**Background**

A provincial farm-advice service lends spraying equipment to groups of rice growers. Their plots are too small and too soft for tractor sprayers, and spraying by hand exposes people to the chemical. The service is tendering for a battery-powered crop-spraying drone that a crew of two carries on a small pickup. It expects a middle-priced product that farm workers can keep running.

The maker is a small sheet-metal and machining workshop that will build 200 a year. It has no dust extraction for cutting or laminating carbon fibre, and it can pay only for small high-pressure moulds.

**Goals**

- Carry 10 litres (10 kg) of liquid.
- Spray at least 2.5 l/min at 3 bar, over a strip about 4 m wide, from 2 m above the crop.
- Stay up for at least 7 minutes with a full tank on one charge.
- Take off at no more than 25 kg, above which crews need another licence.
- Be opened and folded by one person without tools.
- Be refilled, rinsed and drained without opening the body.
- Let a helper cut the battery off from the drives by hand, from outside, before anyone touches a rotor.

**Constraints**

- At most 2.2 m across with the rotors turning; folded, at most 1.0 by 1.0 m and 0.6 m high.
- It flies on the service's own packs: 12 cells, 44.4 V, 16 Ah, 150 by 195 by 70 mm, 4.1 kg, with handle and lead on top.
- It takes the service's 110-degree flat-fan tips: flange 15 mm, barrel 10 mm, two flats 8 mm apart.
- It works in drifting pesticide, mud and sun, and is rinsed with water after use.
- It survives a 3 g landing, and 200 N sideways where one side touches the ground.

## Design

**Lifting it inside 2.2 m**

Ten kilograms of liquid leave 15 kg for everything else, and that is my budget. Adding up the pieces gives about 17 kg, still to be weighed, so I size the lift for 27 kg: 265 N.

I take six rotors. Four would be cheaper, but one stopped motor brings the aircraft down. With six, the opposite rotor can be throttled back and the other four carry 66 N each. Eight would add two more arms and drives to a mass that is already over. The rotor axes stand 700 mm from the middle and the propellers are 584 mm across. That leaves about 110 mm between tips and a span of 1.97 m.

In hover each rotor lifts 44 N through a 0.268 m² disc. The ideal power is 44^1.5/√(2 × 1.2 × 0.268) = 364 W, or about 560 W at the shaft with a real propeller. At 4,400 rpm that is 1.2 N m. A bought 62 by 15 mm outrunner gives 1.4 N m rated and 3 N m peak, so it drives the propeller directly. With a rotor lost, the other four need 1.8 N m, above the rating; how long they stand it has to be worked out. A reducer would only add mass and something for the spray to wear. With electrical losses the six draw about 87 A, and 80% of 16 Ah then lasts 8.8 minutes. I size the structure for 110 N a rotor.

**Arms that fold with the wiring inside**

Arms that fold down would hit the ground: the rotor lies 438 mm beyond the fold, and the fold is only 314 mm up. So they swing sideways through 115 degrees, all the same way round the body, which brings the motors to about 420 mm from the middle. Fixed blades would then stick out, so each blade turns on a pivot and lies back along its arm.

At 110 N the fold sees 110 × 0.438 = 48 N m. An over-centre latch is quicker, but it pulls on one side only, while the bending reverses between flight and landing. I use a threaded sleeve, M36 × 2, which works as a union nut and pulls all round. Thrust puts about 48/0.034 = 1.4 kN into its lower side. Hand torque of 3 N m on greased threads gives a preload of only about half a kilonewton, which holds the butt faces shut only up to 500 × 0.017 = 8.5 N m. Hover already puts 44 × 0.438 = 19 N m on them, so their lower edge can open by the sleeve's stretch on every flight. That working could shake a sleeve loose and drop an arm in flight, so each has a catch: a steel spring leaf under the arm's rivet, whose tip drops into one of 24 notches round the sleeve. The sleeve can then turn back by about 15 degrees at most, or 0.08 mm along the thread, which may cost the preload but not the arm. The price is six turns per arm, and a thumb must hold the leaf up for the outermost turn and a half. A pin set 11 mm to one side leaves the middle free for an 18 mm cable way, which just passes the motor plug (15.6 by 8.2 mm). The cable lies in waves to give slack.

The outer arm is carbon tube, 30 by 27 mm, bought already cut, drilled and notched. Where it leaves its socket it carries 110 × 0.38 = 42 N m, or 46 MPa on 912 mm³. It is bonded and riveted into an anodised aluminium knuckle. Inboard, the turned aluminium root sits in two milled clamps. On the side arms these stand only 51 mm apart, so the outer one takes about 1.3 kN. Bent channels tie each pair of clamps together between the two body plates.

**Blades, motors and heat**

A blade of about 41 g, centred 125 mm from the shaft, pulls 0.041 × 0.125 × 681² = 2.4 kN at 6,500 rpm, but 110 N of thrust needs about 6,960 rpm and so 2.7 kN, or 17 MPa across the eye. The hole's notch, lift, heat and damp come on top, so the margin of glass-filled nylon there must still be calculated. At 1,200 blades of each hand a year, small injection moulds pay. Hub and strap hold each pivot from both sides, so each takes about half the pull.

The speed controllers could sit in the body, but there they would heat a closed box and need three heavy phase wires along each arm. I put each one under its motor, in a milled base, on a thermal gasket against an aluminium cover in the downwash. With 20 W of loss, 0.85 mm of gasket at 2 W/m K over 34 cm² costs about 2.5 K. The cover's own temperature must be measured, above all on the two arms where a nozzle hanger shields it.

**Keeping ten litres low and away from the electrics**

The tank hangs in the middle, so the balance hardly shifts as it empties. Its bowl falls to a central outlet, with a drain cock behind it. A large blow mould is out of reach, so the tank is rotation-moulded in HDPE, nominally 2.8 mm thick, with turned fittings spin-welded in. Its ledge rests on a 3 mm cradle.

The filler rises through the deck inside a foam gasket, and a recess in the canopy leaves the cap in the open. The deck has a drip edge, and its cable entries are closed by blind grommets. The canopy is vacuum-formed ASA, which stands up to sun and needs only a cheap tool.

A spray boom would be one more thing to fold. Instead a nozzle hangs under each side motor, 1.4 m apart. Two size 04 tips pass 2 × 1.6 = 3.2 l/min at 3 bar, and the bought diaphragm pump is rated at 5 l/min. A steel key on the tip's flats holds the fan across the track.

**Body and legs**

Carbon plates would be lighter, but this shop can't cut them. The plates are 1.5 mm aluminium, laser-cut; four bent tabs on the lower one brace the posts. Walls are 1 mm, except the 2 mm one that takes the pull on the arming plug, about 80 N. Box-tube posts join deck, cradle and legs. A leg is 25.4 by 1 mm tube: 100 N at the ground, 245 mm below its lower bolt, makes 24.5 N m and 54 MPa. Landing at 3 g on one side adds about 400 N a leg and 14 MPa; 6061-T6 yields at about 240 MPa.

Battery current runs through the arming plug to a heavy-copper board with six motor sockets. I fit no main fuse, since a blown one would drop the aircraft; each controller limits its own current instead. A shorted arm cable could still catch fire, so each arm has its own 80 A fuse on the board, above its controller's limit of 60 A. If it blows, one rotor stops, provided that the fuse can break the pack's short-circuit current and that the pack's own protection doesn't trip first; both are to be tested.

**Building and servicing it**

Posts and clamps go on the lower plate first, then the power board and flight controller, the side walls, the tank from below, and the end walls. Each arm is built and tested on the bench, pushed into its clamps up to a dowel, and plugged in. Deck, cradle with pump, skids, hoses, battery and canopy follow, and the propellers go on last, just before the arming plug. In the field two captive screws free the canopy, and with its plug and two straps undone the battery lifts straight out. A drive comes off with its lead once the tube clamp is loosened and its plugs under the battery tray, and on two arms its hose, are released.

**Check against the brief**

- 10 litres: the tank's sections add up to just over 10 litres, but moulded walls and shrinkage vary; to be measured on the first tank, and the mould enlarged if it falls short.
- 2.5 l/min at 3 bar: 3.2 l/min on the tips' rating; the pressure that reaches them is to be tested.
- 4 m strip: to be tested, since the downwash shapes it.
- 7 minutes: 8.8 calculated; to be tested.
- 25 kg take-off: missed, at about 27 kg. The aluminium body is part of the reason. Two kilograms must go. Plates and cradle weigh about 1.2 kg, and in carbon, bought cut like the arm tubes and with riveted angles for the bent tabs, would save only about 0.5 kg at a higher price; the other 1.5 kg must come out of walls, clamps, arms and drives together, and where has still to be worked out. Until mass comes out, a crew without the other licence may fill only about 8 litres.
- Folding without tools: met, but 36 turns of the sleeves are slow.
- Refill, rinse and drain with the body closed: met, by the cap in the canopy's recess and the cock under the bowl.
- Cutting off by hand: met with the rotors still. While they turn, the plug lies behind their discs and only the radio may stop them. Even still, they are live from the moment it goes in until it is out, so the pilot must keep them disarmed by radio whenever a hand reaches between the discs for it. That hazard stays open: the cut-off must be made workable from beyond the discs, which isn't in the model yet.
- 2.2 m across: met, 1.97 m.
- Folded size: met, about 0.90 by 0.88 m over the drives and 0.52 m high.
- Packs: met in size, with 2 mm of play on each side; the buyer must still say which plug they carry, and the deck's socket must match it.
- Tips: met; flange 15 in a 15.4 mm bore, barrel 10 in 10.2, flats 8 in 8.2.
- Spray, mud, sun and rinsing: to be tested.
- 3 g landing: the leg tube holds the side load by calculation; the whole gear is to be tested.
- Middle price: not costed; a sum for 200 a year is due before the tender.

I also want proof of two things before series: the blade root under lift and pull together, and wear on the fold's faces and catches.

Neither the saving of two kilograms nor a cut-off that works from beyond the discs is in the model that follows yet, and I hold back its release for both.

design.py (build123d, millimetres) builds the pieces and their assembly, and ends with product, the parts list, where each made piece names the folder of its shop programs. Its other words: bodies: what moves as one, the first standing still; joins: how the copies of a body hold; joints: a tree, each at 0 in the pose drawn; holds_by: the pair that keeps a setting, or hand, or load; stops: copies that meet at the end of a range; cables: drawn only; order: each copy with the way it comes from, and how far; show: about six seconds of the product at work; comes_out: pulls right out; limbs: a latch, tab or flap that bends as part of its piece; yearly: how many are made in a year; spec: the ratings, loads, sizes and flows of such a product; drives: what moves each axis; tools: tool points with their payload; balances: it walks, flies, swims or balances. Part 1 of 4:

FILE: design.py
"""Six-rotor crop-spraying drone with a 10 litre tank, folding arms and folding propellers."""

from math import asin, atan2, cos, degrees, hypot, radians, sin, tan

from build123d import *


# ---------------------------------------------------------------- screws
CLEAR = {3: 3.4, 4: 4.5, 6: 6.6}  # ISO 273 medium
CORE = {3: 2.5, 4: 3.3}  # tap drills
PITCH = {3: 0.5, 4: 0.7}
CAP_HEAD = {3: (5.5, 2.5), 4: (7, 3), 6: (10, 5)}  # ISO 4762: head, key
BUTTON_HEAD = {3: (5.7, 1.65, 2), 4: (7.6, 2.2, 2.5), 5: (9.5, 2.75, 3)}  # ISO 7380: head, height, key
LOCKNUT = {4: (7, 3.2, 5), 6: (10, 5.2, 7)}  # ISO 10511: across flats, hexagon, height
CLINCH, CLINCH_SHANK = {3: (6.3, 1.5, 4.2), 4: (7.9, 2, 5.4), 5: (8.7, 2, 6.4)}, 0.9  # self-clinching nuts: body, height, hole
G38, G14, G18 = (16.66, 1.337), (13.16, 1.337), (9.73, 0.907)  # ISO 228 pipe threads: major diameter, pitch
RIVET_HOLE, RIVET_HEAD = {3.2: 3.3, 4: 4.1}, {3.2: (6.7, 0.45, 1.3, 4.6), 4: (8.4, 0.59, 1.7, 5.8)}  # blind rivets: head, its rim and crown, set end
MANDREL = 2.45  # of the 4 mm rivet
DOWEL_D, DOWEL_PRESS, KEY_SLOT = 3, 0.02, 3.05  # ISO 2338, and the slot that such a dowel clocks
SPRING_T, SPRING_H = 0.2, 0.8  # the blades' wave springs: strip and working height; free they stand 1.2
LEAD_IN = 0.5

# ---------------------------------------------------------------- body
ARMS = 6
ARM_STEP = 360 / ARMS
ARM_Z = 314
BODY_Z, BODY_H = 230, 122  # underside and height of the walls
TOP_Z = BODY_Z + BODY_H
PLATE_T, DRIP = 1.5, 2
DECK_Z = TOP_Z + PLATE_T
FLOOR_Z = 290  # upper face of the lower plate
SIDE, SLANT, END = 161, 199, 191  # inner faces of the side, slanted and end walls
WALL_T, WALL_GAP = 1, 0.3
ARMING_ARM, ARMING_WALL_T = 5, 2  # the wall on this arm's clamp bears the pull on the arming plug
WALL_END = 24  # how far a slanted wall runs past its arm
WALL_HOLE = 31
HATCH_D = 150
PLATE_NOTCH = 1.5  # round the posts and the filler tower
TAB_X, TAB_H, TAB_RIVET_X, TAB_RIVET_Z = (-12, 18), 22, (-4, 10), 302  # the lower plate's tabs, which brace the posts sideways

WEB_T, WEB_FACE, WEB_FLANGE, WEB_END, WEB_WINDOW, WEB_WINDOW_STEP = 1.5, 24.7, 12.2, 3.5, 30, 42  # channels that join each arm's two clamps
CLAMP_T, CLAMP_W, CLAMP_H = 8, 46, TOP_Z - FLOOR_Z - 2 * WEB_T
CLAMP_AXIS = ARM_Z - FLOOR_Z - WEB_T
CLAMP_SCREW = 17  # half the spacing of all its M3 holes
CLAMP_FACE_HOLES = (-9, 19)  # above the arm's axis
CLAMP_SEAT, CLAMP_GAP = 18, 24  # the flat under the lock screw, and the gap between the horns
CLAMP_THREAD, CLAMP_DRILL = 6.5, 9
CLAMP_DOWEL_Z, ROOT_KEY_L, CLAMP_DOWEL_L = 288, 14, 10  # dowels place the clamps on the plate; the inner one also stops and clocks the arm's root
INNER_CLAMP, SIDE_CLAMP, SLANT_CLAMP = 106, SIDE - CLAMP_T / 2, SLANT - CLAMP_T / 2

POST_W, POST_D, POST_WALL, POST_R = 40, 30, 2, 2
POST_X, POST_Y = SIDE - POST_W / 2, 145
POST_SCREW_Y, POST_SCREW_Z = 8, (8, BODY_H - 8)
TIE_X, TIE_Y, TIE_WASHER = 126.5, 135.5, 1.6

LEG_D, LEG_WALL, LEG_SPLAY, LEG_TOP = 25.4, 1, 2.5, 291
LEG_BOLT_Z = (245, 278)
LEG_SLEEVE, LEG_SLEEVE_HOLE = (5.2, 8, POST_D - 2 * POST_WALL - 0.2), 8.1  # bore, outside and length of the sleeves that the bolts clamp the post on
SKID_Z, SKID_L = 17, 420
LEG_RUN = (LEG_TOP - SKID_Z) / cos(radians(LEG_SPLAY))  # from the leg's top to the skid's axis
LEG_SHORT = 14  # the leg ends this far from the skid's axis
TEE_D, TEE_BORE, TEE_RUN, TEE_BRANCH, TEE_BOLT, TEE_BOSS, TEE_GRIP = 31.6, 25.7, 44, 44, 30, 9, 33
DRAFT = 0.6
FOAM_D, FOAM_L = 2 * SKID_Z, 40

CRADLE_T, CRADLE_PLAY, CRADLE_LEG = 3, 5, 13.5
CRADLE_Z = BODY_Z - CRADLE_T
SHELF_X, SHELF_Y = 85, 268

# ---------------------------------------------------------------- tank
TANK_WALL, TANK_TOP, TANK_EDGE, TANK_DRAFT = 2.8, 282.5, 6, 1
TANK_X, TANK_WAIST, TANK_SHOULDER, TANK_SLANT, TANK_Y, TANK_CORNER = 158, 119, 118, 196, 188, 12  # inside the walls
BOWL = [  # height, half width, half length
    (123, 18, 80), (132, 38, 110), (144, 58, 135), (158, 78, 153), (174, 97, 164), (192, 112, 168.5), (212, 119.5, 170.5), (234, 121, 172)]
BEAD_Y, BEAD_R, BEAD_DEPTH, SUMP_BLEND, LEDGE_BLEND, TOWER_BLEND = 66, 50, 2.5, 12, 1, 3  # two beads stiffen the top
BOWL_ROUND = 0.7  # corner radius over half width
TOWER_W, TOWER_L, TOWER_Y, TOWER_TOP, TOWER_CORNER = 70, 68, -173, 346.5, 11
NECK_THREAD, NECK_PITCH, NECK_BORE, NECK_SPIGOT, NECK_FLANGE, NECK_FLANGE_T, NECK_H = 48, 3, 36, 42, 50, 9, 29.5
NECK_HOLE, FILLER_SEAL_T = 54, 8  # the deck roofs the tower, and squeezes a foam gasket round the neck
TRIM_LIP, TRIM_LEG, TRIM_BACK = 1.5, 4, 2.9  # rubber trims between front walls and tower
CAP_D, CAP_H, CAP_TOP, CAP_RELIEF = 64, 25, 4, 6
VENT_D, VENT_BORE = 8, 4  # the cap's vent lets in as much air as the pump draws liquid
STRAINER_SEAT, STRAINER_RIM, STRAINER_L = 40, 1, 60
CAP_SEAL_T, CAP_SEAL_SQUEEZE = 2, 0.3
OUTLET_D, OUTLET_H, OUTLET_SPIGOT = 28, 14, 22
DRAIN_Y, COCK_L, COCK_AXIS, COCK_W, COCK_PLUG, COCK_BORE = 45, 30, 15, 22, 12, 7  # the drain stands behind the outlet
PAD_W, PAD_L, PAD_T, PAD_X = 40, 90, 8, 66

# ---------------------------------------------------------------- canopy
CANOPY_T = 1.8
SEAL_T, SEAL_SQUEEZE, SEAL_IN, SEAL_OUT = 2, 0.6, 2.2, 2
RIM_Z = DECK_Z + SEAL_T - SEAL_SQUEEZE
CANOPY = [  # height; distance of the side, slanted and end faces; corner radius; radius of the blend along this ring
    (RIM_Z, 152, 190, 187, 32, 0), (390, 150, 188, 185, 32, 14), (418, 112, 143, 133, 36, 22), (509, 87, 122, 113, 36, 14), (519, 36, 54, 52, 14, 0)]
SCOOP_W, SCOOP_Y, SCOOP_R, SCOOP_DRAFT, SCOOP_BLEND = 100, -134, 16, 5, 6  # the recess round the filler cap
LUG_T, LUG_W, LUG_FOOT, LUG_H, LUG_SCREW_Z, LUG_HOLE, LUG_HOLE_Y = 3, 22, 20, 22, 14, 14, 6
LATCHED, FERRULE_D = (0, 3), 6.4  # these two lugs take the canopy's captive screws, the others guide it
SKIRT_LEAN = degrees(atan2(CANOPY[0][1] - CANOPY[1][1], CANOPY[1][0] - CANOPY[0][0]))

# ---------------------------------------------------------------- arm and fold
FOLD_R, FOLD_ANGLE = 262, 115
TUBE_D, TUBE_BORE, DIHEDRAL = 30, 27, 4
ROOT_START, ROOT_BORE, ROOT_BORE_END, ROOT_PLAY = 100 - FOLD_R, 24, -14, 0.1
COLLAR_D, COLLAR_L = 33.6, 16  # the sleeve bears on the 45 degree cone behind the root's collar
CABLE_HOLE, CABLE_Y, LINER_BORE, LINER_L, LINER_BACK = 20, -4.5, 18, 12, 0.1  # passes an XT60 plug; set off from the pin, so that the cable folds on three diameters
PIN_D, PIN_L, PIN_Y, EYE_R, EYE_PLAY, EYE_BLEND = 5, 20, 11, 5, 0.3, 2.2
TONGUE_T, FORK_GAP, FORK_FLOOR, FORK_CORNER, PIN_PRESS, FOLD_PLAY = 12, 12.2, 2, 3.6, 0.02, 0.05  # the unlocked arm hangs on the tongue
LOCK_THREAD, LOCK_PITCH, LOCK_RELIEF, LOCK_ENGAGE, LOCK_THREAD_L = 36, 2, 4, 12, 15  # the sleeve is a union nut: it draws the knuckle's butt face onto the root's
LOCK_ALLOWANCE = 0.1
NOTCHES, NOTCH_X, NOTCH_FLOOR = 24, 8.8, 18.8  # round the sleeve's rim, clear of its thread
LEAF_T, LEAF_W, LEAF_TIP_X, LEAF_TIP_W, LEAF_WING, LEAF_WING_W, LEAF_BEND, LEAF_REST, LEAF_LIFT = 0.5, 8, 9, 2.7, (14, 22), 20, (33, 36), 19, 4  # the sleeve's catch
SLEEVE_D, SLEEVE_BORE, SLEEVE_START, LIP_BORE = 40, 33.8, -24, 30.2
RING_CORD, RING_GROOVE, RING_GROOVE_W, RING_X = 2, 33.4, 2.7, -21  # O-ring 30 x 2 in the sleeve's lip, squeezed by an eighth
SOCKET_END, SOCKET_DEPTH, BOND_GAP, KNUCKLE_FLOOR, KNUCKLE_BORE = 58, 36, 0.15, 11, 26  # the tube is bonded with epoxy, and a rivet clocks and secures it
SOCKET_MID = SOCKET_END - SOCKET_DEPTH / 2
ARM_RIVET, ARM_RIVET_FLAT, ARM_RIVET_LAND = 3.2, 17, 12
CATCH_X, CATCH_W, CATCH_L, CATCH_DEPTH = -10, 5, 10, 3  # the slot in the collar, into which the folded neighbour's clip drops
FOLD_CLIP_T, FOLD_CLIP_D, FOLD_CLIP_SLIT, FOLD_CLIP_EARS, FOLD_CLIP_REACH, FOLD_CLIP_SCREW = 8, 35, 1.5, (4, 6.5), 26, 21.5
FINGER_T, FINGER_GAP, HOOK_DEPTH, HOOK_PLAY, HOOK_RAMP, HOOK_TAB, FINGER_LIFT = 2, 0.5, 2, 0.4, 35, 13, 6
BUNG_L, BUNG_SQUEEZE, ARM_CABLE = 12, 0.4, 8  # slit on one side; grips the cable in the tube's outer end, and shuts the speed controller's room
MOTOR_AT = 399  # along the tube, from the middle of its socket
TIE_AT = 133

# ---------------------------------------------------------------- motor, about its own axis; z = 0 on the arm's axis
BASE_D, BASE_BOTTOM, BASE_TOP, BASE_WALL, BASE_ROOF = 76, -21, 19, 2.2, 3
BASE_SCREW_R, BASE_BOSS_R, BASE_BLEND, BASE_THREAD, BASE_DRILL = 34, 3.4, 6.5, 8, 10.5
GRIP_D, GRIP_START, GRIP_END, GRIP_EAR, GRIP_EAR_H, GRIP_CABLE = 36, -40, -74, 24.5, 12, 20
GRIP_SCREW_X, GRIP_SCREW_Y, GRIP_SEAT, GRIP_CBORE = (-67, -54), 19.8, 5, 6.5
SLIT_W, SAW_D, SAW_X, SAW_Y = 1.5, 50, -67, 34
GRIP_KEY_X, GRIP_KEY_L = -45, 5  # a dowel in a notch of the tube sets the rotor's axis
TUBE_L = MOTOR_AT + GRIP_START + SOCKET_DEPTH / 2
PHASE_X, PHASE_Y, PHASE_HOLE, PHASE_RECESS, PHASE_PANEL = 25, (-12, 0, 12), 5, 9, 1.5
GASKET_T, GASKET_SQUEEZE, COVER_T = 1, 0.15, 3
COVER_Z = BASE_BOTTOM - GASKET_T + GASKET_SQUEEZE - COVER_T
DRIVER_D, DRIVER_T, DRIVER_NOTCH = 68, 1.6, 8  # the speed controller's board
DRIVER_HOLES, SUPPLY_PAD = [(0, 28), (0, -28)], (-25.2, 6)
THROTTLE_HEADER = (9.5, 27)
BEARING_BORE, BEARING_D, BEARING_W = 10, 19, 5  # 6800-2RS, C3 play
BEARING_SEAT, BEARING_JOURNAL = BEARING_D - 0.015, BEARING_BORE - 0.01  # N7 stays tight in a hot carrier; g6 slides in, so that no fitting force passes the balls
PILOT_D, PILOT_H, PILOT_SEAT, LIP_D, LIP_T = 24, 1, 1.2, 16.5, 1.5
FLANGE_D, FLANGE_T, FLANGE_PCD, STEP_D = 40, 4, 32, 29
STATOR_D, STATOR_H, STATOR_BORE, STATOR_Z, SLOTS, COIL_END = 62, 15, 26, 28, 24, 3  # 6215 stator
MAGNET_T, AIR_GAP, POLES = 2, 0.4, 28
LOWER_BEARING = BASE_TOP - PILOT_H
UPPER_BEARING = STATOR_Z + STATOR_H - LIP_T - BEARING_W
SPACER_BORE, SPACER_L, PRELOAD = 16.6, UPPER_BEARING - LOWER_BEARING - BEARING_W, 0.04
INNER_SPACER_BORE, INNER_SPACER_L = 10.1, SPACER_L - PRELOAD  # the retainer screw clamps the inner rings on it, which takes the end play out of both bearings
BELL_D, BELL_BORE, RING_Z, BELL_Z, BELL_T = 70, STATOR_D + 2 * (AIR_GAP + MAGNET_T), 25, 47, 2.5
BELL_TOP = BELL_Z + BELL_T
BELL_BOSS, BELL_BOSS_Z, BELL_SPIGOT_BORE, BELL_COLLAR, BELL_PILOT, BELL_PILOT_H = 30, 44, 63.6, 12.8, 16, 3.5
VENTS, VENT_R, VENT_W, VENT_ARC = 6, 24, 9, 24
SHAFT_HEAD, SHAFT_HEAD_H, SHAFT_PRESS, SHAFT_THREAD, SHAFT_DRILL = 12, 1.5, 0.03, 9, 12
RETAINER_D, RETAINER_T = 12, 1

# ---------------------------------------------------------------- propeller, 23 x 8.8 inch
HUB_D, HUB_H, HUB_RECESS, HUB_PCD = 32, 11, 8, 22
YOKE_W, YOKE_T, BLOCK_L, BLOCK_R, PIVOT_R, STRAP_T = 16, 5, 33.4, 0.5, 32, 3
ROOT_R, ROOT_T, ROOT_DRAFT, BUSH_D, BUSH_BORE, SHIM_T = 15, 9, 1, 10, 4.1, 0.5  # a blade pulls 2.4 kN at 6500 rpm: 15 MPa across its eye
ROOT_CORE, ROOT_WEB, ROOT_L = (9.3, 10.9), 3.5, 10  # a groove in each face keeps the eye's walls even; the web runs on, and its flanks meet the hub's stops
BLADE_GAP = BUSH_L = ROOT_T + 2 * SHIM_T + SPRING_H
YOKE_Z = BELL_TOP + HUB_H
STRAP_Z = YOKE_Z + YOKE_T + BLADE_GAP
BLADE_EDGE, GATE_FLAT = 0.9, 0.6
BLADE = [  # from the pivot: chord, leading edge, thickness, angle
    (2, 28, 14, 5, 0), (20, 28, 14, 5, 0), (32, 31, 14.5, 5, 8), (44, 37, 15.5, 4.8, 16), (58, 45, 17.5, 4.5, 20), (76, 50, 19, 4.3, 18.5), (96, 50, 19, 4.2, 15.7), (121, 47, 18, 3.9, 13.1),
    (146, 43, 16.5, 3.5, 11.3), (171, 39, 15, 3.1, 10), (196, 34, 13, 2.7, 8.9), (218, 29, 11, 2.4, 8.1), (236, 24, 8.5, 2.1, 7.6), (250, 18, 5, 1.8, 7.2), (260, 11, 0.5, 1.5, 7)]
AEROFOIL = [(0, 0), (0.04, 0.5), (0.13, 0.85), (0.3, 1), (0.55, 0.8), (0.8, 0.4), (1, 0)]  # share of the chord, share of the thickness
BLADE_STOP = (PIVOT_R - BLOCK_L / 2 + BLOCK_R, YOKE_W / 2 - BLOCK_R)
BLADE_SWING = round(180 - degrees(atan2(BLADE_STOP[1], BLADE_STOP[0]) + asin((ROOT_R + BLOCK_R) / hypot(*BLADE_STOP))), 1)
ROTOR_ANGLES = (15, -45, -110, 62, 178, 160)  # each propeller against its own arm

# ---------------------------------------------------------------- spray gear
SPRAY_ARMS = (0, 3)
HANGER_TOP, HANGER_H, HANGER_WALL, HANGER_FLOOR, HANGER_ARM = 40, 22, 2.5, 4, 3
NOZZLE_Z = COVER_Z - HANGER_H
NOZZLE_D, NOZZLE_L, NOZZLE_PORT, NOZZLE_FLAT, NOZZLE_BORE, NOZZLE_WAY = 26, 66, 24, 10.5, 8, 47
NOZZLE_THREAD, NOZZLE_PITCH, NOZZLE_THREAD_L, NOZZLE_RELIEF, NOZZLE_SEAT, NOZZLE_SEAT_L = 20, 1.5, 12, 3, 11, 24
NOZZLE_SCREW, NOZZLE_SCREW_DRILL, NOZZLE_HOLES = 9.5, 12, [(0, -7), (0, 7)]
TIP_FLANGE, TIP_FLANGE_T, TIP_D, TIP_L, TIP_FLATS, VALVE_FLANGE_T = 15, 2, 10, 9, 8, 3
NOZZLE_SKIRT, NOZZLE_SKIRT_L, TIP_KEY_T, TIP_KEY_TAB, TIP_KEY_PLAY = 18, 6, 1.5, 3, 0.2  # a key on the tip's flats, with tabs in the body's skirt, holds the fan across the track
SPRAY_CAP_D, SPRAY_CAP_H, SPRAY_CAP_FLOOR, SPRAY_CAP_NOSE, SPRAY_CAP_RELIEF = 32, 22, 4, 22, 5
PUMP_Y, PUMP_AXIS, PUMP_PORT_X, PUMP_PORTS, PUMP_BOSSES, PUMP_FACE = 230, 28, 45, (-17, 18), (23, 20), -5  # its ports reach through the cradle, where a spanner gets at the fittings
PUMP_SCREWS = [(x, y) for x in (-4, 18) for y in (-20, 20)]
METER_L, TEE_AXIS, TEE_REACH, ELBOW_AXIS, ELBOW_REACH, ELBOW_TURN, FITTING_L = 48, 13, 23, 18, 30, -55, 21
HOSE_D, SUCTION_D = 8, 12
CLIP_X, CLIP_EAR, CLIP_T, CLIP_LIFT = 76, 12, 1.2, 10
RADAR_AT, RADAR, RADAR_SCREW, RADAR_CABLE = (-47, 217), (50, 42, 16), 30, (-19, -9)
METER_CABLE, RADAR_LEAD = (74, PUMP_Y + PUMP_PORTS[0]), (RADAR_AT[0] + RADAR_CABLE[0], RADAR_AT[1] + RADAR_CABLE[1])

# ---------------------------------------------------------------- electrics
BOARD_R, BOARD_T, BOARD_LIFT, TRAY_LIFT = 58, 2, 20, 15
BOARD_Z = FLOOR_Z + BOARD_LIFT
BOARD_HOLES = [(x, y) for x in (-33, 33) for y in (-19, 19)]
SOCKET_R, XT60 = 44, (16, 15.6, 8.2)
FUSE_R, ARM_FUSE = 34, (14, 8, 4)  # one behind each motor socket
SOCKET_PINS, SOCKET_PIN_HOLE = [(SOCKET_R + 0.6, across) for across in (-3.6, 3.6)], 2.7
MAIN_LEAD, LEAD_HOLE, POLE = 8.5, 5.5, 8  # 6 AWG, and half the spacing of plus and minus
PLUS_AT, MINUS_AT = (POLE, -54), (-POLE, -54)
AUX_AT, SIGNAL_AT, THROTTLE_R, THROTTLE_SIDE = [(-4, 55), (4, 55)], (0, 28), 50, (-13, -13, -13, -13, -13, 13)
PUMP_HEADER = (0, 36.5)
TRAY, TRAY_T, TAPE_T = (76, 76), 2, 2
TRAY_Z = BOARD_Z + BOARD_T + TRAY_LIFT
CONTROLLER, MODULE, MODULE_Y, RECEIVER, RECEIVER_AT = (52, 72, 16), (50, 32, 13), 122, (26, 40, 12), (-106, -92)
BATTERY, BATTERY_PAD, BATTERY_PLAY = (150, 195, 70), (110, 40, 5), 2
HANDLE, HANDLE_T, LEAD_BOX, LEAD_BOX_Y = (20, 86, 30), 5, (36, 16, 18), -77
SHEET_T, LIP_H, END_LIP, TRAY_WINDOW = 1.5, 22, 50, (112, 80)
BATTERY_Z = DECK_Z + SHEET_T + BATTERY_PAD[2]
BELT_Y, BELT_W, BELT_T, BELT_SLOT_Z, BELT_SLOT = 55, 20, 1.2, 13, 4
MAST_Y, MAST_H, MAST_D, MAST_FOOT, MAST_FOOT_T, MAST_PCD, MAST_PLATE = 172, 110, 8, 30, 5, 20, 46  # far aft of the main leads, and clear of the battery
ANTENNA_D, ANTENNA_H = 60, 15
MAIN_Y, MAIN, MAIN_SCREW, MAIN_FLANGE, MAIN_DEPTH = -116.5, (18, 36), 23, 5, 22  # cut-out of the two main sockets, and half their screw spacing
BATTERY_PLUG, ARMING_PLUG = (22, 40, 30), (20, 56, 15)
ARMING_X, ARMING_Z, LAMP_X, LAMP_Z, LAMP = 52, 318, -52, 306, (24, 34, 9)
DECK_GROMMETS, REAR_GROMMET_X, REAR_GROMMET_Z, GROMMET_HOLE = [(-106, -46), (24, 161)], (-46, 46, -24), 304, 12
GROMMETS, GROMMET_SKIN = {GROMMET_HOLE: (8, 16, 2), PHASE_HOLE: (3, 8, 1.5)}, 0.8  # hole: bore, flange, its thickness

MIN = (Align.CENTER, Align.CENTER, Align.MIN)
MAX = (Align.CENTER, Align.CENTER, Align.MAX)


# ================================================================ sketches that pieces share
def polar(r, angle):
    return r * cos(radians(angle)), r * sin(radians(angle))


def on_arm(k, r, across=0.0):
    """The point r along arm k and so far to its left."""
    a = radians(k * ARM_STEP)
    return r * cos(a) - across * sin(a), r * sin(a) + across * cos(a)


def slant_x(distance, y):
    """Where a slanted face, square to its arm at that distance, crosses y."""
    return (distance - y * sin(radians(ARM_STEP))) / cos(radians(ARM_STEP))


def slant_y(distance, x):
    return (distance - x * cos(radians(ARM_STEP))) / sin(radians(ARM_STEP))


def outline(corners, z=0.0):
    """A level face through corners (x, y) or (x, y, radius), anticlockwise."""
    points, turns = [Vector(c[0], c[1], z) for c in corners], []
    for k, (p, c) in enumerate(zip(points, corners)):
        a, b = (points[k - 1] - p).normalized(), (points[(k + 1) % len(points)] - p).normalized()
        r, half = c[2] if len(c) > 2 else 0, radians(a.get_angle(b)) / 2
        turns.append((p + a * (r / tan(half)), p + (a + b).normalized() * (r / sin(half) - r), p + b * (r / tan(half))) if r else (p,))
    edges = []
    for turn, following in zip(turns, turns[1:] + turns[:1]):
        if len(turn) == 3:
            edges.append(Edge.make_three_point_arc(*turn))
        if (following[0] - turn[-1]).length > 1e-6:
            edges.append(Edge.make_line(turn[-1], following[0]))
    return Face(Wire(edges))


def both_sides(right):
    """The corners of the right half, front to back, and their mirror images."""
    return right + [(-c[0], *c[1:]) for c in reversed(right)]


def both_ends(back):
    """The corners of the right rear quarter, side to back, and those of the front quarter before them."""
    return [(c[0], -c[1], *c[2:]) for c in reversed(back)] + back


def octagon(side, slant, end, r, z=0.0):
    return outline(both_sides(both_ends([(side, slant_y(slant, side), r), (slant_x(slant, end), end, r)])), z)


def strip(line, t, r):
    """The edge of a bent sheet: its right face runs along line, and its bends have the inside radius r."""
    points = [Vector(*p) for p in line]
    ways = [(b - a).normalized() for a, b in zip(points, points[1:])]
    right, left = [], []
    for p, a, b in zip(points, ways[:1] + ways, ways + ways[-1:]):
        turn, mitre = a.cross(b).Z, Vector(-(a + b).Y, (a + b).X).normalized()
        q = p + mitre * (t / cos(radians(a.get_angle(b)) / 2))
        right.append((p.X, p.Y, (r + t if turn > 0 else r) if turn else 0))
        left.append((q.X, q.Y, (r if turn > 0 else r + t) if turn else 0))
    return outline(right + left[::-1])


def ring(inner, outer, low, high, edge=0.0):
    """The half section of a plain ring, for a revolve about z."""
    a, b = inner / 2, outer / 2
    return half_section([(a, low), (b - edge, low), (b, low + edge), (b, high - edge), (b - edge, high), (a, high)] if edge else [(a, low), (b, low), (b, high), (a, high)])


def half_section(points):
    """Points (radius, z) as a face, for a revolve about z."""
    return Face(Wire.make_polygon([(r, 0, z) for r, z in points]))


def along_x(points):
    """Points (x, radius) as a face, for a revolve about x."""
    return Face(Wire.make_polygon([(x, r, 0) for x, r in points]))


def tapped(d, thread, drill):
    """A blind tapped hole that goes down from the origin, with its core hole and the drill's point."""
    core = CORE[d] / 2
    return Solid.revolve(half_section([(0, 0), (0, -drill - core * 0.6), (core, -drill), (core, -thread), (d / 2, -thread), (d / 2, 0)]), 360, Axis.Z)


def clamp_r(k):
    """Where the outer clamp of arm k stands."""
    return SLANT_CLAMP if k % 3 else SIDE_CLAMP


def wall_t(k):
    """The thickness of the wall that arm k passes."""
    return ARMING_WALL_T if k == ARMING_ARM else WALL_T


CLAMP_HOLES = [on_arm(k, r, s * CLAMP_SCREW) for k in range(ARMS) for r in (INNER_CLAMP, clamp_r(k)) for s in (-1, 1)]
TRAY_HOLES = [on_arm(k, INNER_CLAMP, s * CLAMP_SCREW) for k, s in ((1, -1), (2, 1), (4, -1), (5, 1))]
DOWEL_HOLES = [on_arm(k, r) for k in range(ARMS) for r in (INNER_CLAMP, clamp_r(k))]
MAST_HOLES = [polar(MAST_PCD / 2, 90 + 120 * k) for k in range(3)]
CORNERS = [(x, y) for x in (1, -1) for y in (-1, 1)]
TIE_HOLES = [(x * TIE_X, y * TIE_Y) for x, y in CORNERS]
BASE_HOLES = [polar(BASE_SCREW_R, 45 + 90 * k) for k in range(4)]
FLANGE_HOLES = [polar(FLANGE_PCD / 2, 45 + 90 * k) for k in range(4)]
HUB_HOLES = [polar(HUB_PCD / 2, 90 * k) for k in range(4)]
WALL_HOLES = [(s * CLAMP_SCREW, ARM_Z + z) for s in (-1, 1) for z in CLAMP_FACE_HOLES]
RADAR_HOLES = [(RADAR_AT[0] + s * RADAR_SCREW, RADAR_AT[1] + 8) for s in (-1, 1)]
CLIP_HOLES = [(s * CLIP_X, PUMP_Y + PUMP_PORTS[1] + CLIP_EAR) for s in (-1, 1)]
TOWER_BACK, TOWER_FRONT, TOWER_SIDE = TOWER_Y + TOWER_L / 2 + PLATE_NOTCH, TOWER_Y - TOWER_L / 2, TOWER_W / 2 + PLATE_NOTCH
POST_FACE = POST_Y - POST_D / 2


def lug_r(k):
    """The inner face of the canopy's skirt over arm k, carried down to the deck."""
    return CANOPY[0][2 if k % 3 else 1] - CANOPY_T / cos(radians(SKIRT_LEAN)) + (RIM_Z - DECK_Z) * tan(radians(SKIRT_LEAN))


def leg_offset(z):
    """How far the leg's axis lies outside its post's middle at that height."""
    return (LEG_TOP - z) * tan(radians(LEG_SPLAY))


# ================================================================ body
def make_lower_plate():
    side, slant, end, height = SIDE - WALL_GAP, SLANT - WALL_GAP, END - WALL_GAP, TAB_RIVET_Z - FLOOR_Z + PLATE_T
    x, y = POST_X - POST_W / 2 - PLATE_NOTCH, POST_FACE - 2 * PLATE_T - 1
    quarter = [(side, y), (x, y, 4), (x, slant_y(slant, x), 1), (slant_x(slant, end), end, 6)]
    with BuildPart() as tabs:
        extrude(Plane.YZ.offset(POST_X + TAB_X[0]) * strip([(y, 0), (POST_FACE, 0), (POST_FACE, TAB_H)], PLATE_T, PLATE_T), TAB_X[1] - TAB_X[0], dir=(1, 0, 0))
        with Locations(*[Location((POST_X + dx, POST_FACE, height), (90, 0, 0)) for dx in TAB_RIVET_X]):
            Hole(RIVET_HOLE[4] / 2)
        mirror(about=Plane.XZ)
        mirror(about=Plane.YZ)
    with BuildPart() as plate:
        extrude(outline(both_sides([(TOWER_SIDE, TOWER_BACK, TOWER_CORNER), (TOWER_SIDE, -end, 2)] + both_ends(quarter))), PLATE_T)
        with Locations(*CLAMP_HOLES, *BOARD_HOLES):
            Hole(CLEAR[3] / 2)
        with Locations(*DOWEL_HOLES):
            Hole(DOWEL_D / 2 + 0.05)
        add(tabs.part)
    return plate.part


def deck_corners(grow=0.0):
    """The right rear quarter of the body's outline, over walls and post."""
    side, slant, end, y = (face + WALL_T + grow for face in (SIDE, SLANT, END, POST_Y + POST_D / 2))
    return [(side, y, 3), (slant_x(slant, y), y, 6), (slant_x(slant, end), end, 6)]


def make_top_plate():
    with BuildPart() as plate:
        extrude(outline(both_sides([(TOWER_SIDE, TOWER_FRONT - DRIP, TOWER_CORNER), (TOWER_SIDE, -END - WALL_T - DRIP, 3)] + both_ends(deck_corners(DRIP)))), PLATE_T)
        Hole(HATCH_D / 2)
        with Locations((0, TOWER_Y)):
            Hole(NECK_HOLE / 2)
        with Locations(*CLAMP_HOLES, *[on_arm(k, lug_r(k) - LUG_HOLE, s * LUG_HOLE_Y) for k in range(ARMS) for s in (-1, 1)]):
            Hole(CLEAR[3] / 2)
        with Locations(*[(x, MAST_Y + y) for x, y in MAST_HOLES], (-MAIN_SCREW, MAIN_Y), (MAIN_SCREW, MAIN_Y)):
            Hole(CLEAR[3] / 2)
        with Locations(*TIE_HOLES):
            Hole(CLEAR[6] / 2)
        with Locations(*DECK_GROMMETS):
            Hole(GROMMET_HOLE / 2)
        with BuildSketch():
            with Locations((0, MAIN_Y)):
                RectangleRounded(*MAIN, 3.5, rotation=90)
        extrude(amount=PLATE_T, mode=Mode.SUBTRACT)
    return plate.part


def make_root_clamp():
    """Lies flat, with the arm's axis along z and its own top toward y."""
    w, top, gap = CLAMP_W / 2, CLAMP_H - CLAMP_AXIS, CLAMP_GAP / 2
    with BuildPart() as clamp:
        extrude(outline(both_sides([(w, -CLAMP_AXIS, 1.5), (w, top, 1.5), (gap, top, 1.5), (gap, CLAMP_SEAT, 5)]), -CLAMP_T / 2), CLAMP_T)
        Hole(TUBE_D / 2)
        chamfer(clamp.edges().filter_by(GeomType.CIRCLE).filter_by(lambda e: abs(e.radius - TUBE_D / 2) < 0.01), LEAD_IN)
        with Locations(*[(x, z - ARM_Z) for x, z in WALL_HOLES]):
            Hole(3 / 2)
        with Locations(*[Location((s * CLAMP_SCREW, y, 0), (turn, 0, 0)) for s in (-1, 1) for y, turn in ((top, -90), (-CLAMP_AXIS, 90))]):
            add(tapped(3, CLAMP_THREAD, CLAMP_DRILL), mode=Mode.SUBTRACT)
        with Locations(Location((0, CLAMP_SEAT, 0), (-90, 0, 0))):
            Cylinder(CLEAR[3] / 2, CLAMP_SEAT, align=MAX, mode=Mode.SUBTRACT)
        with Locations(Location((0, -CLAMP_AXIS, 0), (90, 0, 0))):
            Cylinder((DOWEL_D - DOWEL_PRESS) / 2, CLAMP_AXIS, align=MAX, mode=Mode.SUBTRACT)
    return clamp.part


def arm_web(span, windows):
    """Lies on its back, with the arm along x; the plates' screws pass through its flanges into the clamps."""
    half = (TOP_Z - FLOOR_Z) / 2
    with BuildPart() as web:
        extrude(Plane.YZ * strip([(-half, WEB_FLANGE), (-half, 0), (half, 0), (half, WEB_FLANGE)], WEB_T, WEB_T), span / 2 + WEB_END, both=True)
        with GridLocations(WEB_WINDOW_STEP, 0, windows, 1):
            Hole(WEB_WINDOW / 2)
        with Locations(*[Location((s * span / 2, 0, WEB_FACE - CLAMP_SCREW), (90, 0, 0)) for s in (-1, 1)]):
            Hole(CLEAR[3] / 2)
    return web.part


def make_short_arm_web():
    return arm_web(SIDE_CLAMP - INNER_CLAMP, 1)


def make_long_arm_web():
    return arm_web(SLANT_CLAMP - INNER_CLAMP, 2)


def make_leg_post():
    """Its face toward y takes the clinch nuts of the leg's bolts, and the rivets of the lower plate's tab."""
    with BuildPart() as post:
        with BuildSketch():
            RectangleRounded(POST_W, POST_D, POST_R)
            Rectangle(POST_W - 2 * POST_WALL, POST_D - 2 * POST_WALL, mode=Mode.SUBTRACT)
        extrude(amount=BODY_H)
        with Locations(*[Location((leg_offset(z), 0, z - BODY_Z), (90, 0, 0)) for z in LEG_BOLT_Z]):
            Hole(5.1 / 2)
            Cylinder(CLINCH[5][2] / 2, POST_D, align=MAX, mode=Mode.SUBTRACT)
        with Locations(*[Location((POST_W / 2, s * POST_SCREW_Y, z), (0, 90, 0)) for s in (-1, 1) for z in POST_SCREW_Z]):
            Cylinder(CLINCH[3][2] / 2, 2 * POST_WALL, align=MAX, mode=Mode.SUBTRACT)
        with Locations(*[Location((x, POST_D / 2, TAB_RIVET_Z - BODY_Z), (-90, 0, 0)) for x in TAB_RIVET_X]):
            Cylinder(RIVET_HOLE[4] / 2, 2 * POST_WALL, align=MAX, mode=Mode.SUBTRACT)
    return post.part


def make_mirrored_leg_post():
    with BuildPart() as post:
        add(make_leg_post())
        mirror(about=Plane.XZ, mode=Mode.REPLACE)
    return post.part


def make_side_wall():
    """Lies flat, with the arm's axis along z."""
    with BuildPart() as wall:
        with BuildSketch():
            with Locations((0, BODY_Z + BODY_H / 2 - ARM_Z)):
                RectangleRounded(2 * POST_Y + POST_D - 2 * POST_R, BODY_H - 2 * WALL_GAP, 2)
            Circle(WALL_HOLE / 2, mode=Mode.SUBTRACT)
            with Locations(*[(x, z - ARM_Z) for x, z in WALL_HOLES], *[(y * POST_Y + s * POST_SCREW_Y, BODY_Z + z - ARM_Z) for y, s in CORNERS for z in POST_SCREW_Z]):
                Circle(CLEAR[3] / 2, mode=Mode.SUBTRACT)
        extrude(amount=WALL_T)
    return wall.part


def end_wall(line, arms):
    """A bent wall whose outer face follows line, with the holes for those arms and their clamps."""
    t = wall_t(arms[0])
    with BuildPart() as wall:
        extrude(strip(line, t, t).moved(Pos(0, 0, BODY_Z + WALL_GAP)), BODY_H - 2 * WALL_GAP, dir=(0, 0, 1))
        for k in arms:
            with BuildSketch(Plane((*on_arm(k, SLANT), 0), x_dir=(*on_arm(k, 0, 1), 0), z_dir=(*on_arm(k, 1), 0))):
                with Locations((0, ARM_Z)):
                    Circle(WALL_HOLE / 2)
                with Locations(*WALL_HOLES):
                    Circle(CLEAR[3] / 2)
            extrude(amount=2 * t, both=True, mode=Mode.SUBTRACT)
    return wall.part


WALL_FACE, ARMING_FACE = END + WALL_T, END + ARMING_WALL_T
WALL_KNEE, ARMING_KNEE = slant_x(SLANT + WALL_T, WALL_FACE), slant_x(SLANT + ARMING_WALL_T, ARMING_FACE)


def make_right_front_wall():
    with BuildPart() as wall:
        add(end_wall([(TOWER_SIDE, -ARMING_FACE), (ARMING_KNEE, -ARMING_FACE), on_arm(ARMING_ARM, SLANT + ARMING_WALL_T, WALL_END)], [ARMING_ARM]))
        with BuildSketch(Plane.XZ.offset(END)):
            with Locations((ARMING_X, ARMING_Z)):
                RectangleRounded(*MAIN, 3.5)
                with Locations((0, -MAIN_SCREW), (0, MAIN_SCREW)):
                    Circle(CLEAR[3] / 2)
        extrude(amount=ARMING_WALL_T, mode=Mode.SUBTRACT)
    return wall.part


def make_left_front_wall():
    with BuildPart() as wall:
        add(end_wall([on_arm(4, SLANT + WALL_T, -WALL_END), (-WALL_KNEE, -WALL_FACE), (-TOWER_SIDE, -WALL_FACE)], [4]))
        with BuildSketch(Plane.XZ.offset(END)):
            with Locations((LAMP_X, LAMP_Z)):
                Circle(GROMMET_HOLE / 2)
        extrude(amount=WALL_T, mode=Mode.SUBTRACT)
    return wall.part


def make_rear_wall():
    with BuildPart() as wall:
        add(end_wall([on_arm(1, SLANT + WALL_T, -WALL_END), (WALL_KNEE, WALL_FACE), (-WALL_KNEE, WALL_FACE), on_arm(2, SLANT + WALL_T, WALL_END)], [1, 2]))
        with BuildSketch(Plane.XZ.offset(-WALL_FACE)):
            with Locations(*[(x, REAR_GROMMET_Z) for x in REAR_GROMMET_X]):
                Circle(GROMMET_HOLE / 2)
        extrude(amount=WALL_T, mode=Mode.SUBTRACT)
    return wall.part


def make_tank_cradle():
    """Carries the tank's ledge, and the pump and radar on its tail."""
    (side, y, _), (knee, _, _), front = deck_corners()
    leg_x, leg_y = POST_X + leg_offset(BODY_Z) - CRADLE_LEG - 0.5, POST_Y - CRADLE_LEG - 0.5
    post = [(side, leg_y, 2), (leg_x, leg_y, CRADLE_LEG), (leg_x, y, 2), (knee, y, 6)]
    right = [(TOWER_SIDE, TOWER_FRONT, 10), (TOWER_SIDE, -WALL_FACE, 3), (front[0], -front[1], 6), *both_ends(post), (SHELF_X, slant_y(SLANT + WALL_T, SHELF_X), 8), (SHELF_X, SHELF_Y, 8)]
    _, a, b = BOWL[-1]
    with BuildPart() as cradle:
        extrude(outline(both_sides(right)), CRADLE_T)
        with BuildSketch():
            RectangleRounded(2 * (a + CRADLE_PLAY), 2 * (b + CRADLE_PLAY), a * BOWL_ROUND + CRADLE_PLAY)
            with Locations((PUMP_PORT_X, PUMP_Y + sum(PUMP_PORTS) / 2 - 1)):
                SlotOverall(62, 26, rotation=90)
            with Locations(RADAR_LEAD, METER_CABLE):
                Circle(GROMMET_HOLE / 2)
        extrude(amount=CRADLE_T, mode=Mode.SUBTRACT)
        with Locations(*TIE_HOLES):
            Hole(CLEAR[6] / 2)
        with Locations(*[(x, PUMP_Y + y) for x, y in PUMP_SCREWS]):
            Hole(CLEAR[4] / 2)
        with Locations(*RADAR_HOLES, *CLIP_HOLES):
            Hole(CLINCH[4][2] / 2)
    return cradle.part


# ================================================================ landing gear
def make_leg():
    """Stands on the skid's axis."""
    with BuildPart() as leg:
        revolve(ring(LEG_D - 2 * LEG_WALL, LEG_D, LEG_SHORT, LEG_RUN))
        with Locations(*[Location((0, 0, (z - SKID_Z) / cos(radians(LEG_SPLAY))), (90, 0, 0)) for z in LEG_BOLT_Z]):
            Hole(LEG_SLEEVE_HOLE / 2)
        with Locations(Location((0, 0, TEE_BOLT), (0, 90, 0))):
            Hole(4.2 / 2)
    return leg.part


def make_leg_sleeve():
    bore, outside, length = LEG_SLEEVE
    with BuildPart() as sleeve:
        revolve(ring(bore, outside, 0, length))
    return sleeve.part


def make_skid():
    with BuildPart() as skid:
        revolve(ring(LEG_D - 2 * LEG_WALL, LEG_D, -SKID_L / 2, SKID_L / 2))
        with Locations(*[Location((0, 0, s * POST_Y), (0, 90, 0)) for s in (-1, 1)]):
            Hole(CLEAR[4] / 2)
    return skid.part


def tee_bores():
    """The three drafted bores of the skid tee: two for the skid, one for the leg."""
    slope = tan(radians(DRAFT))
    cone = lambda plane, length: Solid.make_cone(TEE_BORE / 2, TEE_BORE / 2 + slope * length, length, plane)
    return [cone(Plane.XZ, TEE_RUN / 2), cone(Plane.ZX, TEE_RUN / 2), cone(Plane.XY.offset(LEG_SHORT), TEE_BRANCH - LEG_SHORT)]


def tee_core():
    """The room under the leg's stop, which also drains the leg."""
    return Solid.make_cone(TEE_BORE / 2 - 2.4, TEE_BORE / 2 - 2, LEG_SHORT)


def make_skid_tee():
    with BuildPart() as tee:
        Cylinder(TEE_D / 2, TEE_RUN, rotation=(90, 0, 0))
        Cylinder(TEE_D / 2 - 0.1, TEE_BRANCH, align=MIN)
        with Locations(*[Location((0, 0, z), (0, 90 * s, 0)) for z in (0, TEE_BOLT) for s in (-1, 1)]):
            Cone(TEE_BOSS / 2 + 2, TEE_BOSS / 2, TEE_GRIP / 2, align=MIN)
        add([*tee_bores(), tee_core()], mode=Mode.SUBTRACT)
        with Locations(*[Location((0, 0, z), (0, 90, 0)) for z in (0, TEE_BOLT)]):
            Hole(CLEAR[4] / 2)
    return tee.part


def make_skid_sleeve():
    with BuildPart() as sleeve:
        revolve(ring(LEG_D - 0.4, FOAM_D, 0, FOAM_L))
    return sleeve.part


# ================================================================ tank
def tank_body(wall):
    """The tank's outer form, or with a wall the room inside it."""
    corner, edge, low = TANK_CORNER - wall, TANK_EDGE - wall, BODY_Z + wall
    waist, end, slant = TANK_WAIST - wall, TANK_Y - wall, TANK_SLANT - wall
    quarter = [(TANK_X - wall, TANK_SHOULDER - wall, corner), (waist, TANK_SHOULDER - wall, TANK_CORNER + wall), (waist, slant_y(slant, waist), 2 * TANK_CORNER - wall), (slant_x(slant, end), end, 2 * TANK_CORNER - wall)]
    level = lambda part: part.edges().filter_by(Plane.XY)
    with BuildPart() as box:
        extrude(outline(both_sides(both_ends(quarter)), low), TANK_TOP - wall - low, taper=TANK_DRAFT)
        fillet(level(box), edge)
        with Locations(*[Location((0, y, TANK_TOP + BEAD_R - BEAD_DEPTH), (0, 90, 0)) for y in (-BEAD_Y, BEAD_Y)]):
            Cylinder(BEAD_R + wall, 3 * TANK_X, mode=Mode.SUBTRACT)
    with BuildPart() as tower:
        with BuildSketch(Plane.XY.offset(low)):
            with Locations((0, TOWER_Y)):
                RectangleRounded(TOWER_W - 2 * wall, TOWER_L - 2 * wall, TOWER_CORNER - wall)
        extrude(amount=TOWER_TOP - wall - low, taper=TANK_DRAFT / 2)
        fillet(level(tower), edge)
    with BuildPart() as tank:
        for k, (z, a, b) in enumerate(BOWL):
            (z0, a0, b0), (z1, a1, b1) = BOWL[max(k - 1, 0)], BOWL[min(k + 1, len(BOWL) - 1)]
            da, db, lift = (a1 - a0) / (z1 - z0), (b1 - b0) / (z1 - z0), wall * (1 - k / (len(BOWL) - 1)) ** 2
            a_in, b_in = a + da * lift - wall * hypot(1, da), b + db * lift - wall * hypot(1, db)
            with BuildSketch(Plane.XY.offset(z + lift)):
                RectangleRounded(2 * a_in, 2 * b_in, (a + da * lift) * BOWL_ROUND - wall * hypot(1, da))
        loft()
        fillet(tank.faces().sort_by(Axis.Z)[0].edges(), SUMP_BLEND - wall)
        add(box.part)
        fillet(tank.edges(Select.NEW), LEDGE_BLEND + wall)
        add(tower.part)
        fillet([e for e in tank.edges(Select.NEW) if e.center().Z > low + 0.01], TOWER_BLEND + wall)
    return tank.part


def make_tank():
    with BuildPart() as tank:
        add(tank_body(0))
        add(tank_body(TANK_WALL), mode=Mode.SUBTRACT)
        with Locations((0, TOWER_Y, TOWER_TOP)):
            Cylinder(NECK_SPIGOT / 2, 4 * TANK_WALL, mode=Mode.SUBTRACT)
        with Locations((0, 0, BOWL[0][0]), (0, DRAIN_Y, BOWL[0][0])):
            Cylinder(OUTLET_SPIGOT / 2, 4 * TANK_WALL, mode=Mode.SUBTRACT)
    return tank.part


NECK_RELIEF = (NECK_THREAD - 1.4 * NECK_PITCH, 5)


def make_filler_neck():
    bore, top, (relief, width) = NECK_BORE / 2, NECK_THREAD / 2, NECK_RELIEF
    with BuildPart() as neck:
        revolve(half_section([(bore, -TANK_WALL), (NECK_SPIGOT / 2 - LEAD_IN, -TANK_WALL), (NECK_SPIGOT / 2, LEAD_IN - TANK_WALL), (NECK_SPIGOT / 2, 0), (NECK_FLANGE / 2, 0), (NECK_FLANGE / 2, NECK_FLANGE_T),
                              (relief / 2, NECK_FLANGE_T), (relief / 2, NECK_FLANGE_T + width), (top, NECK_FLANGE_T + width), (top, NECK_H - 2), (top - 2, NECK_H),
                              (STRAINER_SEAT / 2, NECK_H), (STRAINER_SEAT / 2, NECK_H - STRAINER_RIM), (bore, NECK_H - STRAINER_RIM)]))
    return neck.part


def make_tank_cap():
    """z = 0 is the inside of its top."""
    r, thread, low = CAP_D / 2, NECK_THREAD / 2, CAP_TOP - CAP_H + 1
    with BuildPart() as cap:
        revolve(half_section([(VENT_D / 2, 0), (thread + 0.3, 0), (thread + 0.3, -CAP_RELIEF), (thread, -CAP_RELIEF), (thread, low), (r - 1, low), (r, low + 1), (r, CAP_TOP - 2), (r - 2, CAP_TOP), (VENT_D / 2, CAP_TOP)]))
    return cap.part


def make_cap_seal():
    with BuildPart() as seal:
        revolve(ring(NECK_BORE - 2, NECK_THREAD + 0.5, -CAP_SEAL_T, 0))
    return seal.part


def make_filler_gasket():
    with BuildPart() as gasket:
        with BuildSketch():
            RectangleRounded(2 * (TOWER_SIDE - TRIM_BACK), TOWER_L - 2, TOWER_CORNER)
            Circle(NECK_FLANGE / 2 - 0.5, mode=Mode.SUBTRACT)  # grips the neck as well
        extrude(amount=FILLER_SEAL_T)
    return gasket.part


def make_outlet_boss():
    with BuildPart() as boss:
        revolve(half_section([(G38[0] / 2, -OUTLET_H), (OUTLET_D / 2 - 1, -OUTLET_H), (OUTLET_D / 2, 1 - OUTLET_H), (OUTLET_D / 2, 0), (OUTLET_SPIGOT / 2, 0), (OUTLET_SPIGOT / 2, TANK_WALL - LEAD_IN), (OUTLET_SPIGOT / 2 - LEAD_IN, TANK_WALL), (G38[0] / 2, TANK_WALL)]))
    return boss.part


def make_tank_pad():
    with BuildPart() as pad:
        with BuildSketch():
            RectangleRounded(PAD_W, PAD_L, 5)
        extrude(amount=PAD_T)
    return pad.part


# ================================================================ canopy
def scoop(grow, z, end):
    """The recess for the filler cap (end 1) or the antenna's mast (end -1), in plan."""
    w, y = SCOOP_W / 2 + grow, SCOOP_Y + grow
    return Rot(0, 0, 90 - 90 * end) * outline(both_sides([(w, 2 * TOWER_Y), (w, y, SCOOP_R + grow)]), z)


def canopy_body(wall, skirt=0.0):
    """The canopy's outer form, or with a wall the room inside it; skirt carries it on below the rim."""
    rings = []
    for k, (z, *faces, corner, _) in enumerate(CANOPY):
        lines = [[((b[i] - a[i]) / (b[0] - a[0])) for i in (1, 2, 3)] for a, b in zip(CANOPY[max(k - 1, 0):k + 1], CANOPY[max(k, 1):k + 2])]
        if k == 0:
            drop = skirt
        elif len(lines) == 1:
            drop = wall
        else:
            drop = wall * sum((hypot(1, q) - hypot(1, p)) / (p - q) for p, q in zip(*lines)) / 3
        moved = [sum(h - s[i] * drop - wall * hypot(1, s[i]) for s in lines) / len(lines) for i, h in enumerate(faces)]
        rings.append(octagon(*moved, corner + moved[0] - faces[0], z - drop))
    with BuildPart() as body:
        loft(rings, ruled=True)
        for face, (*_, blend), way in zip(rings[1:4], CANOPY[1:4], (-1, 1, -1)):
            z = face.center().Z
            fillet(body.edges().filter_by(Plane.XY).filter_by_position(Axis.Z, z - 0.01, z + 0.01), blend + way * wall)
        lean, below, above = tan(radians(SCOOP_DRAFT)), RIM_Z - skirt - 1, CANOPY[3][0]
        for end in (1, -1):
            loft([scoop(wall + (z - RIM_Z) * lean, z, end) for z in (below, above)], ruled=True, mode=Mode.SUBTRACT)
            fillet([e for e in body.edges(Select.NEW) if e.center().Z > RIM_Z - skirt + 1], SCOOP_BLEND - wall)
    return body.part


def canopy_screw(k):
    """The outer face of the skirt at the lug over arm k, z pointing out."""
    return Rot(0, 0, k * ARM_STEP) * Pos(lug_r(k), 0, DECK_Z) * Rot(0, 90 - SKIRT_LEAN, 0) * Pos(-LUG_SCREW_Z, 0, CANOPY_T)


def make_canopy():
    with BuildPart() as canopy:
        add(canopy_body(0))
        add(canopy_body(CANOPY_T, 1), mode=Mode.SUBTRACT)
        with Locations(*[canopy_screw(k) for k in LATCHED]):
            Cylinder(FERRULE_D / 2, 4 * CANOPY_T, mode=Mode.SUBTRACT)
    return canopy.part

def make_canopy_seal():
    def band(grow):
        _, side, slant, end, corner, _ = CANOPY[0]
        with BuildSketch() as rim:
            add(octagon(side + grow, slant + grow, end + grow, corner + grow))
            add([scoop(-grow, 0, 1), scoop(-grow, 0, -1)], mode=Mode.SUBTRACT)
            fillet([v for v in rim.vertices() if abs(abs(v.X) - SCOOP_W / 2 + grow) < 0.01 and abs(v.Y) > -TOWER_Y], SCOOP_BLEND + grow)
        return rim.sketch

    with BuildPart() as seal:
        extrude(band(SEAL_OUT), SEAL_T, dir=(0, 0, 1))
        extrude(band(-SEAL_IN), SEAL_T, dir=(0, 0, 1), mode=Mode.SUBTRACT)
    return seal.part


def make_canopy_lug():
    with BuildPart() as lug:
        extrude(Plane.XZ * strip([(-LUG_FOOT, 0), (0, 0), polar(LUG_H, 90 + SKIRT_LEAN)], LUG_T, LUG_T), LUG_W / 2, both=True)
        with Locations((-LUG_HOLE, -LUG_HOLE_Y), (-LUG_HOLE, LUG_HOLE_Y)):
            Cylinder(3 / 2, 3 * LUG_T, mode=Mode.SUBTRACT)
        with Locations(Rot(0, 90 - SKIRT_LEAN, 0) * Pos(-LUG_SCREW_Z, 0, 0)):
            Cylinder(CLINCH[4][2] / 2, 3 * LUG_T, mode=Mode.SUBTRACT)
    return lug.part


# ================================================================ folding arm; x along the arm, from the fold
MITRE = 90 - FOLD_ANGLE / 2  # each half's mitre face against the arm's axis


def round_pin(r, angle):
    x, y = polar(r, angle)
    return x, PIN_Y + y


def fold_half(way):
    """The plan of one half of the fold, which lies toward way along x: butt face, eye and mitre face."""
    far, out = 2 * FOLD_R, SLEEVE_D
    tip = round_pin(out, MITRE)
    with BuildSketch() as plan:
        add(outline([(0, -out), (far, -out), (far, out), (tip[0], out), tip, (0, PIN_Y)]))
        with Locations((0, PIN_Y)):
            Circle(EYE_R)
        fillet([plan.vertices().sort_by_distance((*round_pin(EYE_R, face), 0))[0] for face in (-90, MITRE)], EYE_BLEND)
        if way < 0:
            mirror(about=Plane.YZ, mode=Mode.REPLACE)
    return plan.sketch


CABLE_WAY = Location((0, CABLE_Y, 0), (0, 90, 0))
STUB_R = (TUBE_D - ROOT_PLAY) / 2
on_cone = lambda r: (r - COLLAR_D / 2 - COLLAR_L, r)
ROOT_SECTION = [
    (ROOT_START, ROOT_BORE / 2), (ROOT_START, STUB_R - LEAD_IN), (ROOT_START + LEAD_IN, STUB_R), on_cone(STUB_R), on_cone(COLLAR_D / 2),
    (EYE_R + 0.5, COLLAR_D / 2), (EYE_R + 0.5, 0), (ROOT_BORE_END, 0), (ROOT_BORE_END, ROOT_BORE / 2)]
ROOT_SCREWS = [r - FOLD_R for r in (INNER_CLAMP, SIDE_CLAMP, SLANT_CLAMP)]
CATCH_ANGLE = FOLD_ANGLE - ARM_STEP  # along the folded neighbour's tube


def key_notch(x, way):
    """The plan of a notch that ends round a dowel at x, and runs out toward way."""
    with BuildSketch() as notch:
        with Locations((x + way * 5, 0)):
            SlotCenterToCenter(10, KEY_SLOT)
    return notch.sketch


def catch_slot():
    with BuildSketch() as slot:
        with Locations((CATCH_X, 0)):
            SlotCenterToCenter(CATCH_L, CATCH_W, rotation=CATCH_ANGLE)
    return slot.sketch


def make_arm_root():
    with BuildPart() as root:
        revolve(along_x(ROOT_SECTION), Axis.X)
        with Locations(CABLE_WAY):
            Cylinder(CABLE_HOLE / 2, -2 * ROOT_BORE_END, mode=Mode.SUBTRACT)
        extrude(fold_half(-1), SLEEVE_D, both=True, mode=Mode.INTERSECT)
        with BuildSketch(Plane.ZX.offset(FORK_FLOOR)):
            RectangleRounded(FORK_GAP, 2 * (EYE_R + EYE_PLAY + FORK_CORNER), FORK_CORNER)
        extrude(amount=SLEEVE_D, mode=Mode.SUBTRACT)
        with Locations((0, PIN_Y)):
            Hole((PIN_D - PIN_PRESS) / 2)
        with Locations(*[(x, 0) for x in ROOT_SCREWS]):
            Cylinder(3 / 2, TUBE_D, align=MIN, mode=Mode.SUBTRACT)
        extrude(key_notch(ROOT_SCREWS[0], -1), TUBE_D, dir=(0, 0, -1), mode=Mode.SUBTRACT)
        extrude(Pos(0, 0, COLLAR_D / 2) * catch_slot(), CATCH_DEPTH, dir=(0, 0, -1), mode=Mode.SUBTRACT)
    return root.part


TUBE_PLACE = Pos(SOCKET_MID, 0, 0) * Rot(0, -DIHEDRAL, 0)  # x along the tube
KNUCKLE_SECTION = [
    (-EYE_R - 0.5, 0), (-EYE_R - 0.5, COLLAR_D / 2), (0, COLLAR_D / 2), ((LOCK_THREAD - COLLAR_D) / 2, LOCK_THREAD / 2),
    (SOCKET_END - LEAD_IN, LOCK_THREAD / 2), (SOCKET_END, LOCK_THREAD / 2 - LEAD_IN), (SOCKET_END, KNUCKLE_BORE / 2), (KNUCKLE_FLOOR, KNUCKLE_BORE / 2), (KNUCKLE_FLOOR, 0)]


def eye_room():
    """What the knuckle's cheeks leave free for the root's eyes and their blends."""
    r, reach = EYE_R + EYE_PLAY, EYE_R + EYE_BLEND + EYE_PLAY
    with BuildSketch() as room:
        with Locations((0, PIN_Y)):
            Circle(r)
        add(outline([round_pin(reach, -90), round_pin(r, -65), round_pin(r, MITRE - 25), round_pin(reach, MITRE), (0, SLEEVE_D), (-SLEEVE_D, PIN_Y)]))
    return room.sketch


def make_arm_knuckle():
    with BuildPart() as knuckle:
        revolve(along_x(KNUCKLE_SECTION), Axis.X)
        with Locations(CABLE_WAY):
            Cylinder(CABLE_HOLE / 2, -2 * ROOT_BORE_END, mode=Mode.SUBTRACT)
        extrude(fold_half(1), SLEEVE_D, both=True, mode=Mode.INTERSECT)
        for way in (1, -1):
            extrude(Pos(0, 0, way * TONGUE_T / 2) * eye_room(), SLEEVE_D, dir=(0, 0, way), mode=Mode.SUBTRACT)
        with Locations((0, PIN_Y)):
            Hole((PIN_D + FOLD_PLAY) / 2)
        with Locations((SOCKET_MID, 0, ARM_RIVET_FLAT)):
            Box(ARM_RIVET_LAND, SLEEVE_D, SLEEVE_D, align=MIN, mode=Mode.SUBTRACT)
            Cylinder(RIVET_HOLE[ARM_RIVET] / 2, ARM_RIVET_FLAT, align=MAX, mode=Mode.SUBTRACT)
        with Locations(TUBE_PLACE * Pos(-SOCKET_DEPTH / 2, 0, 0) * Rot(0, 90, 0)):
            Cylinder((TUBE_D + BOND_GAP) / 2, 2 * SOCKET_DEPTH, align=MIN, mode=Mode.SUBTRACT)
    return knuckle.part
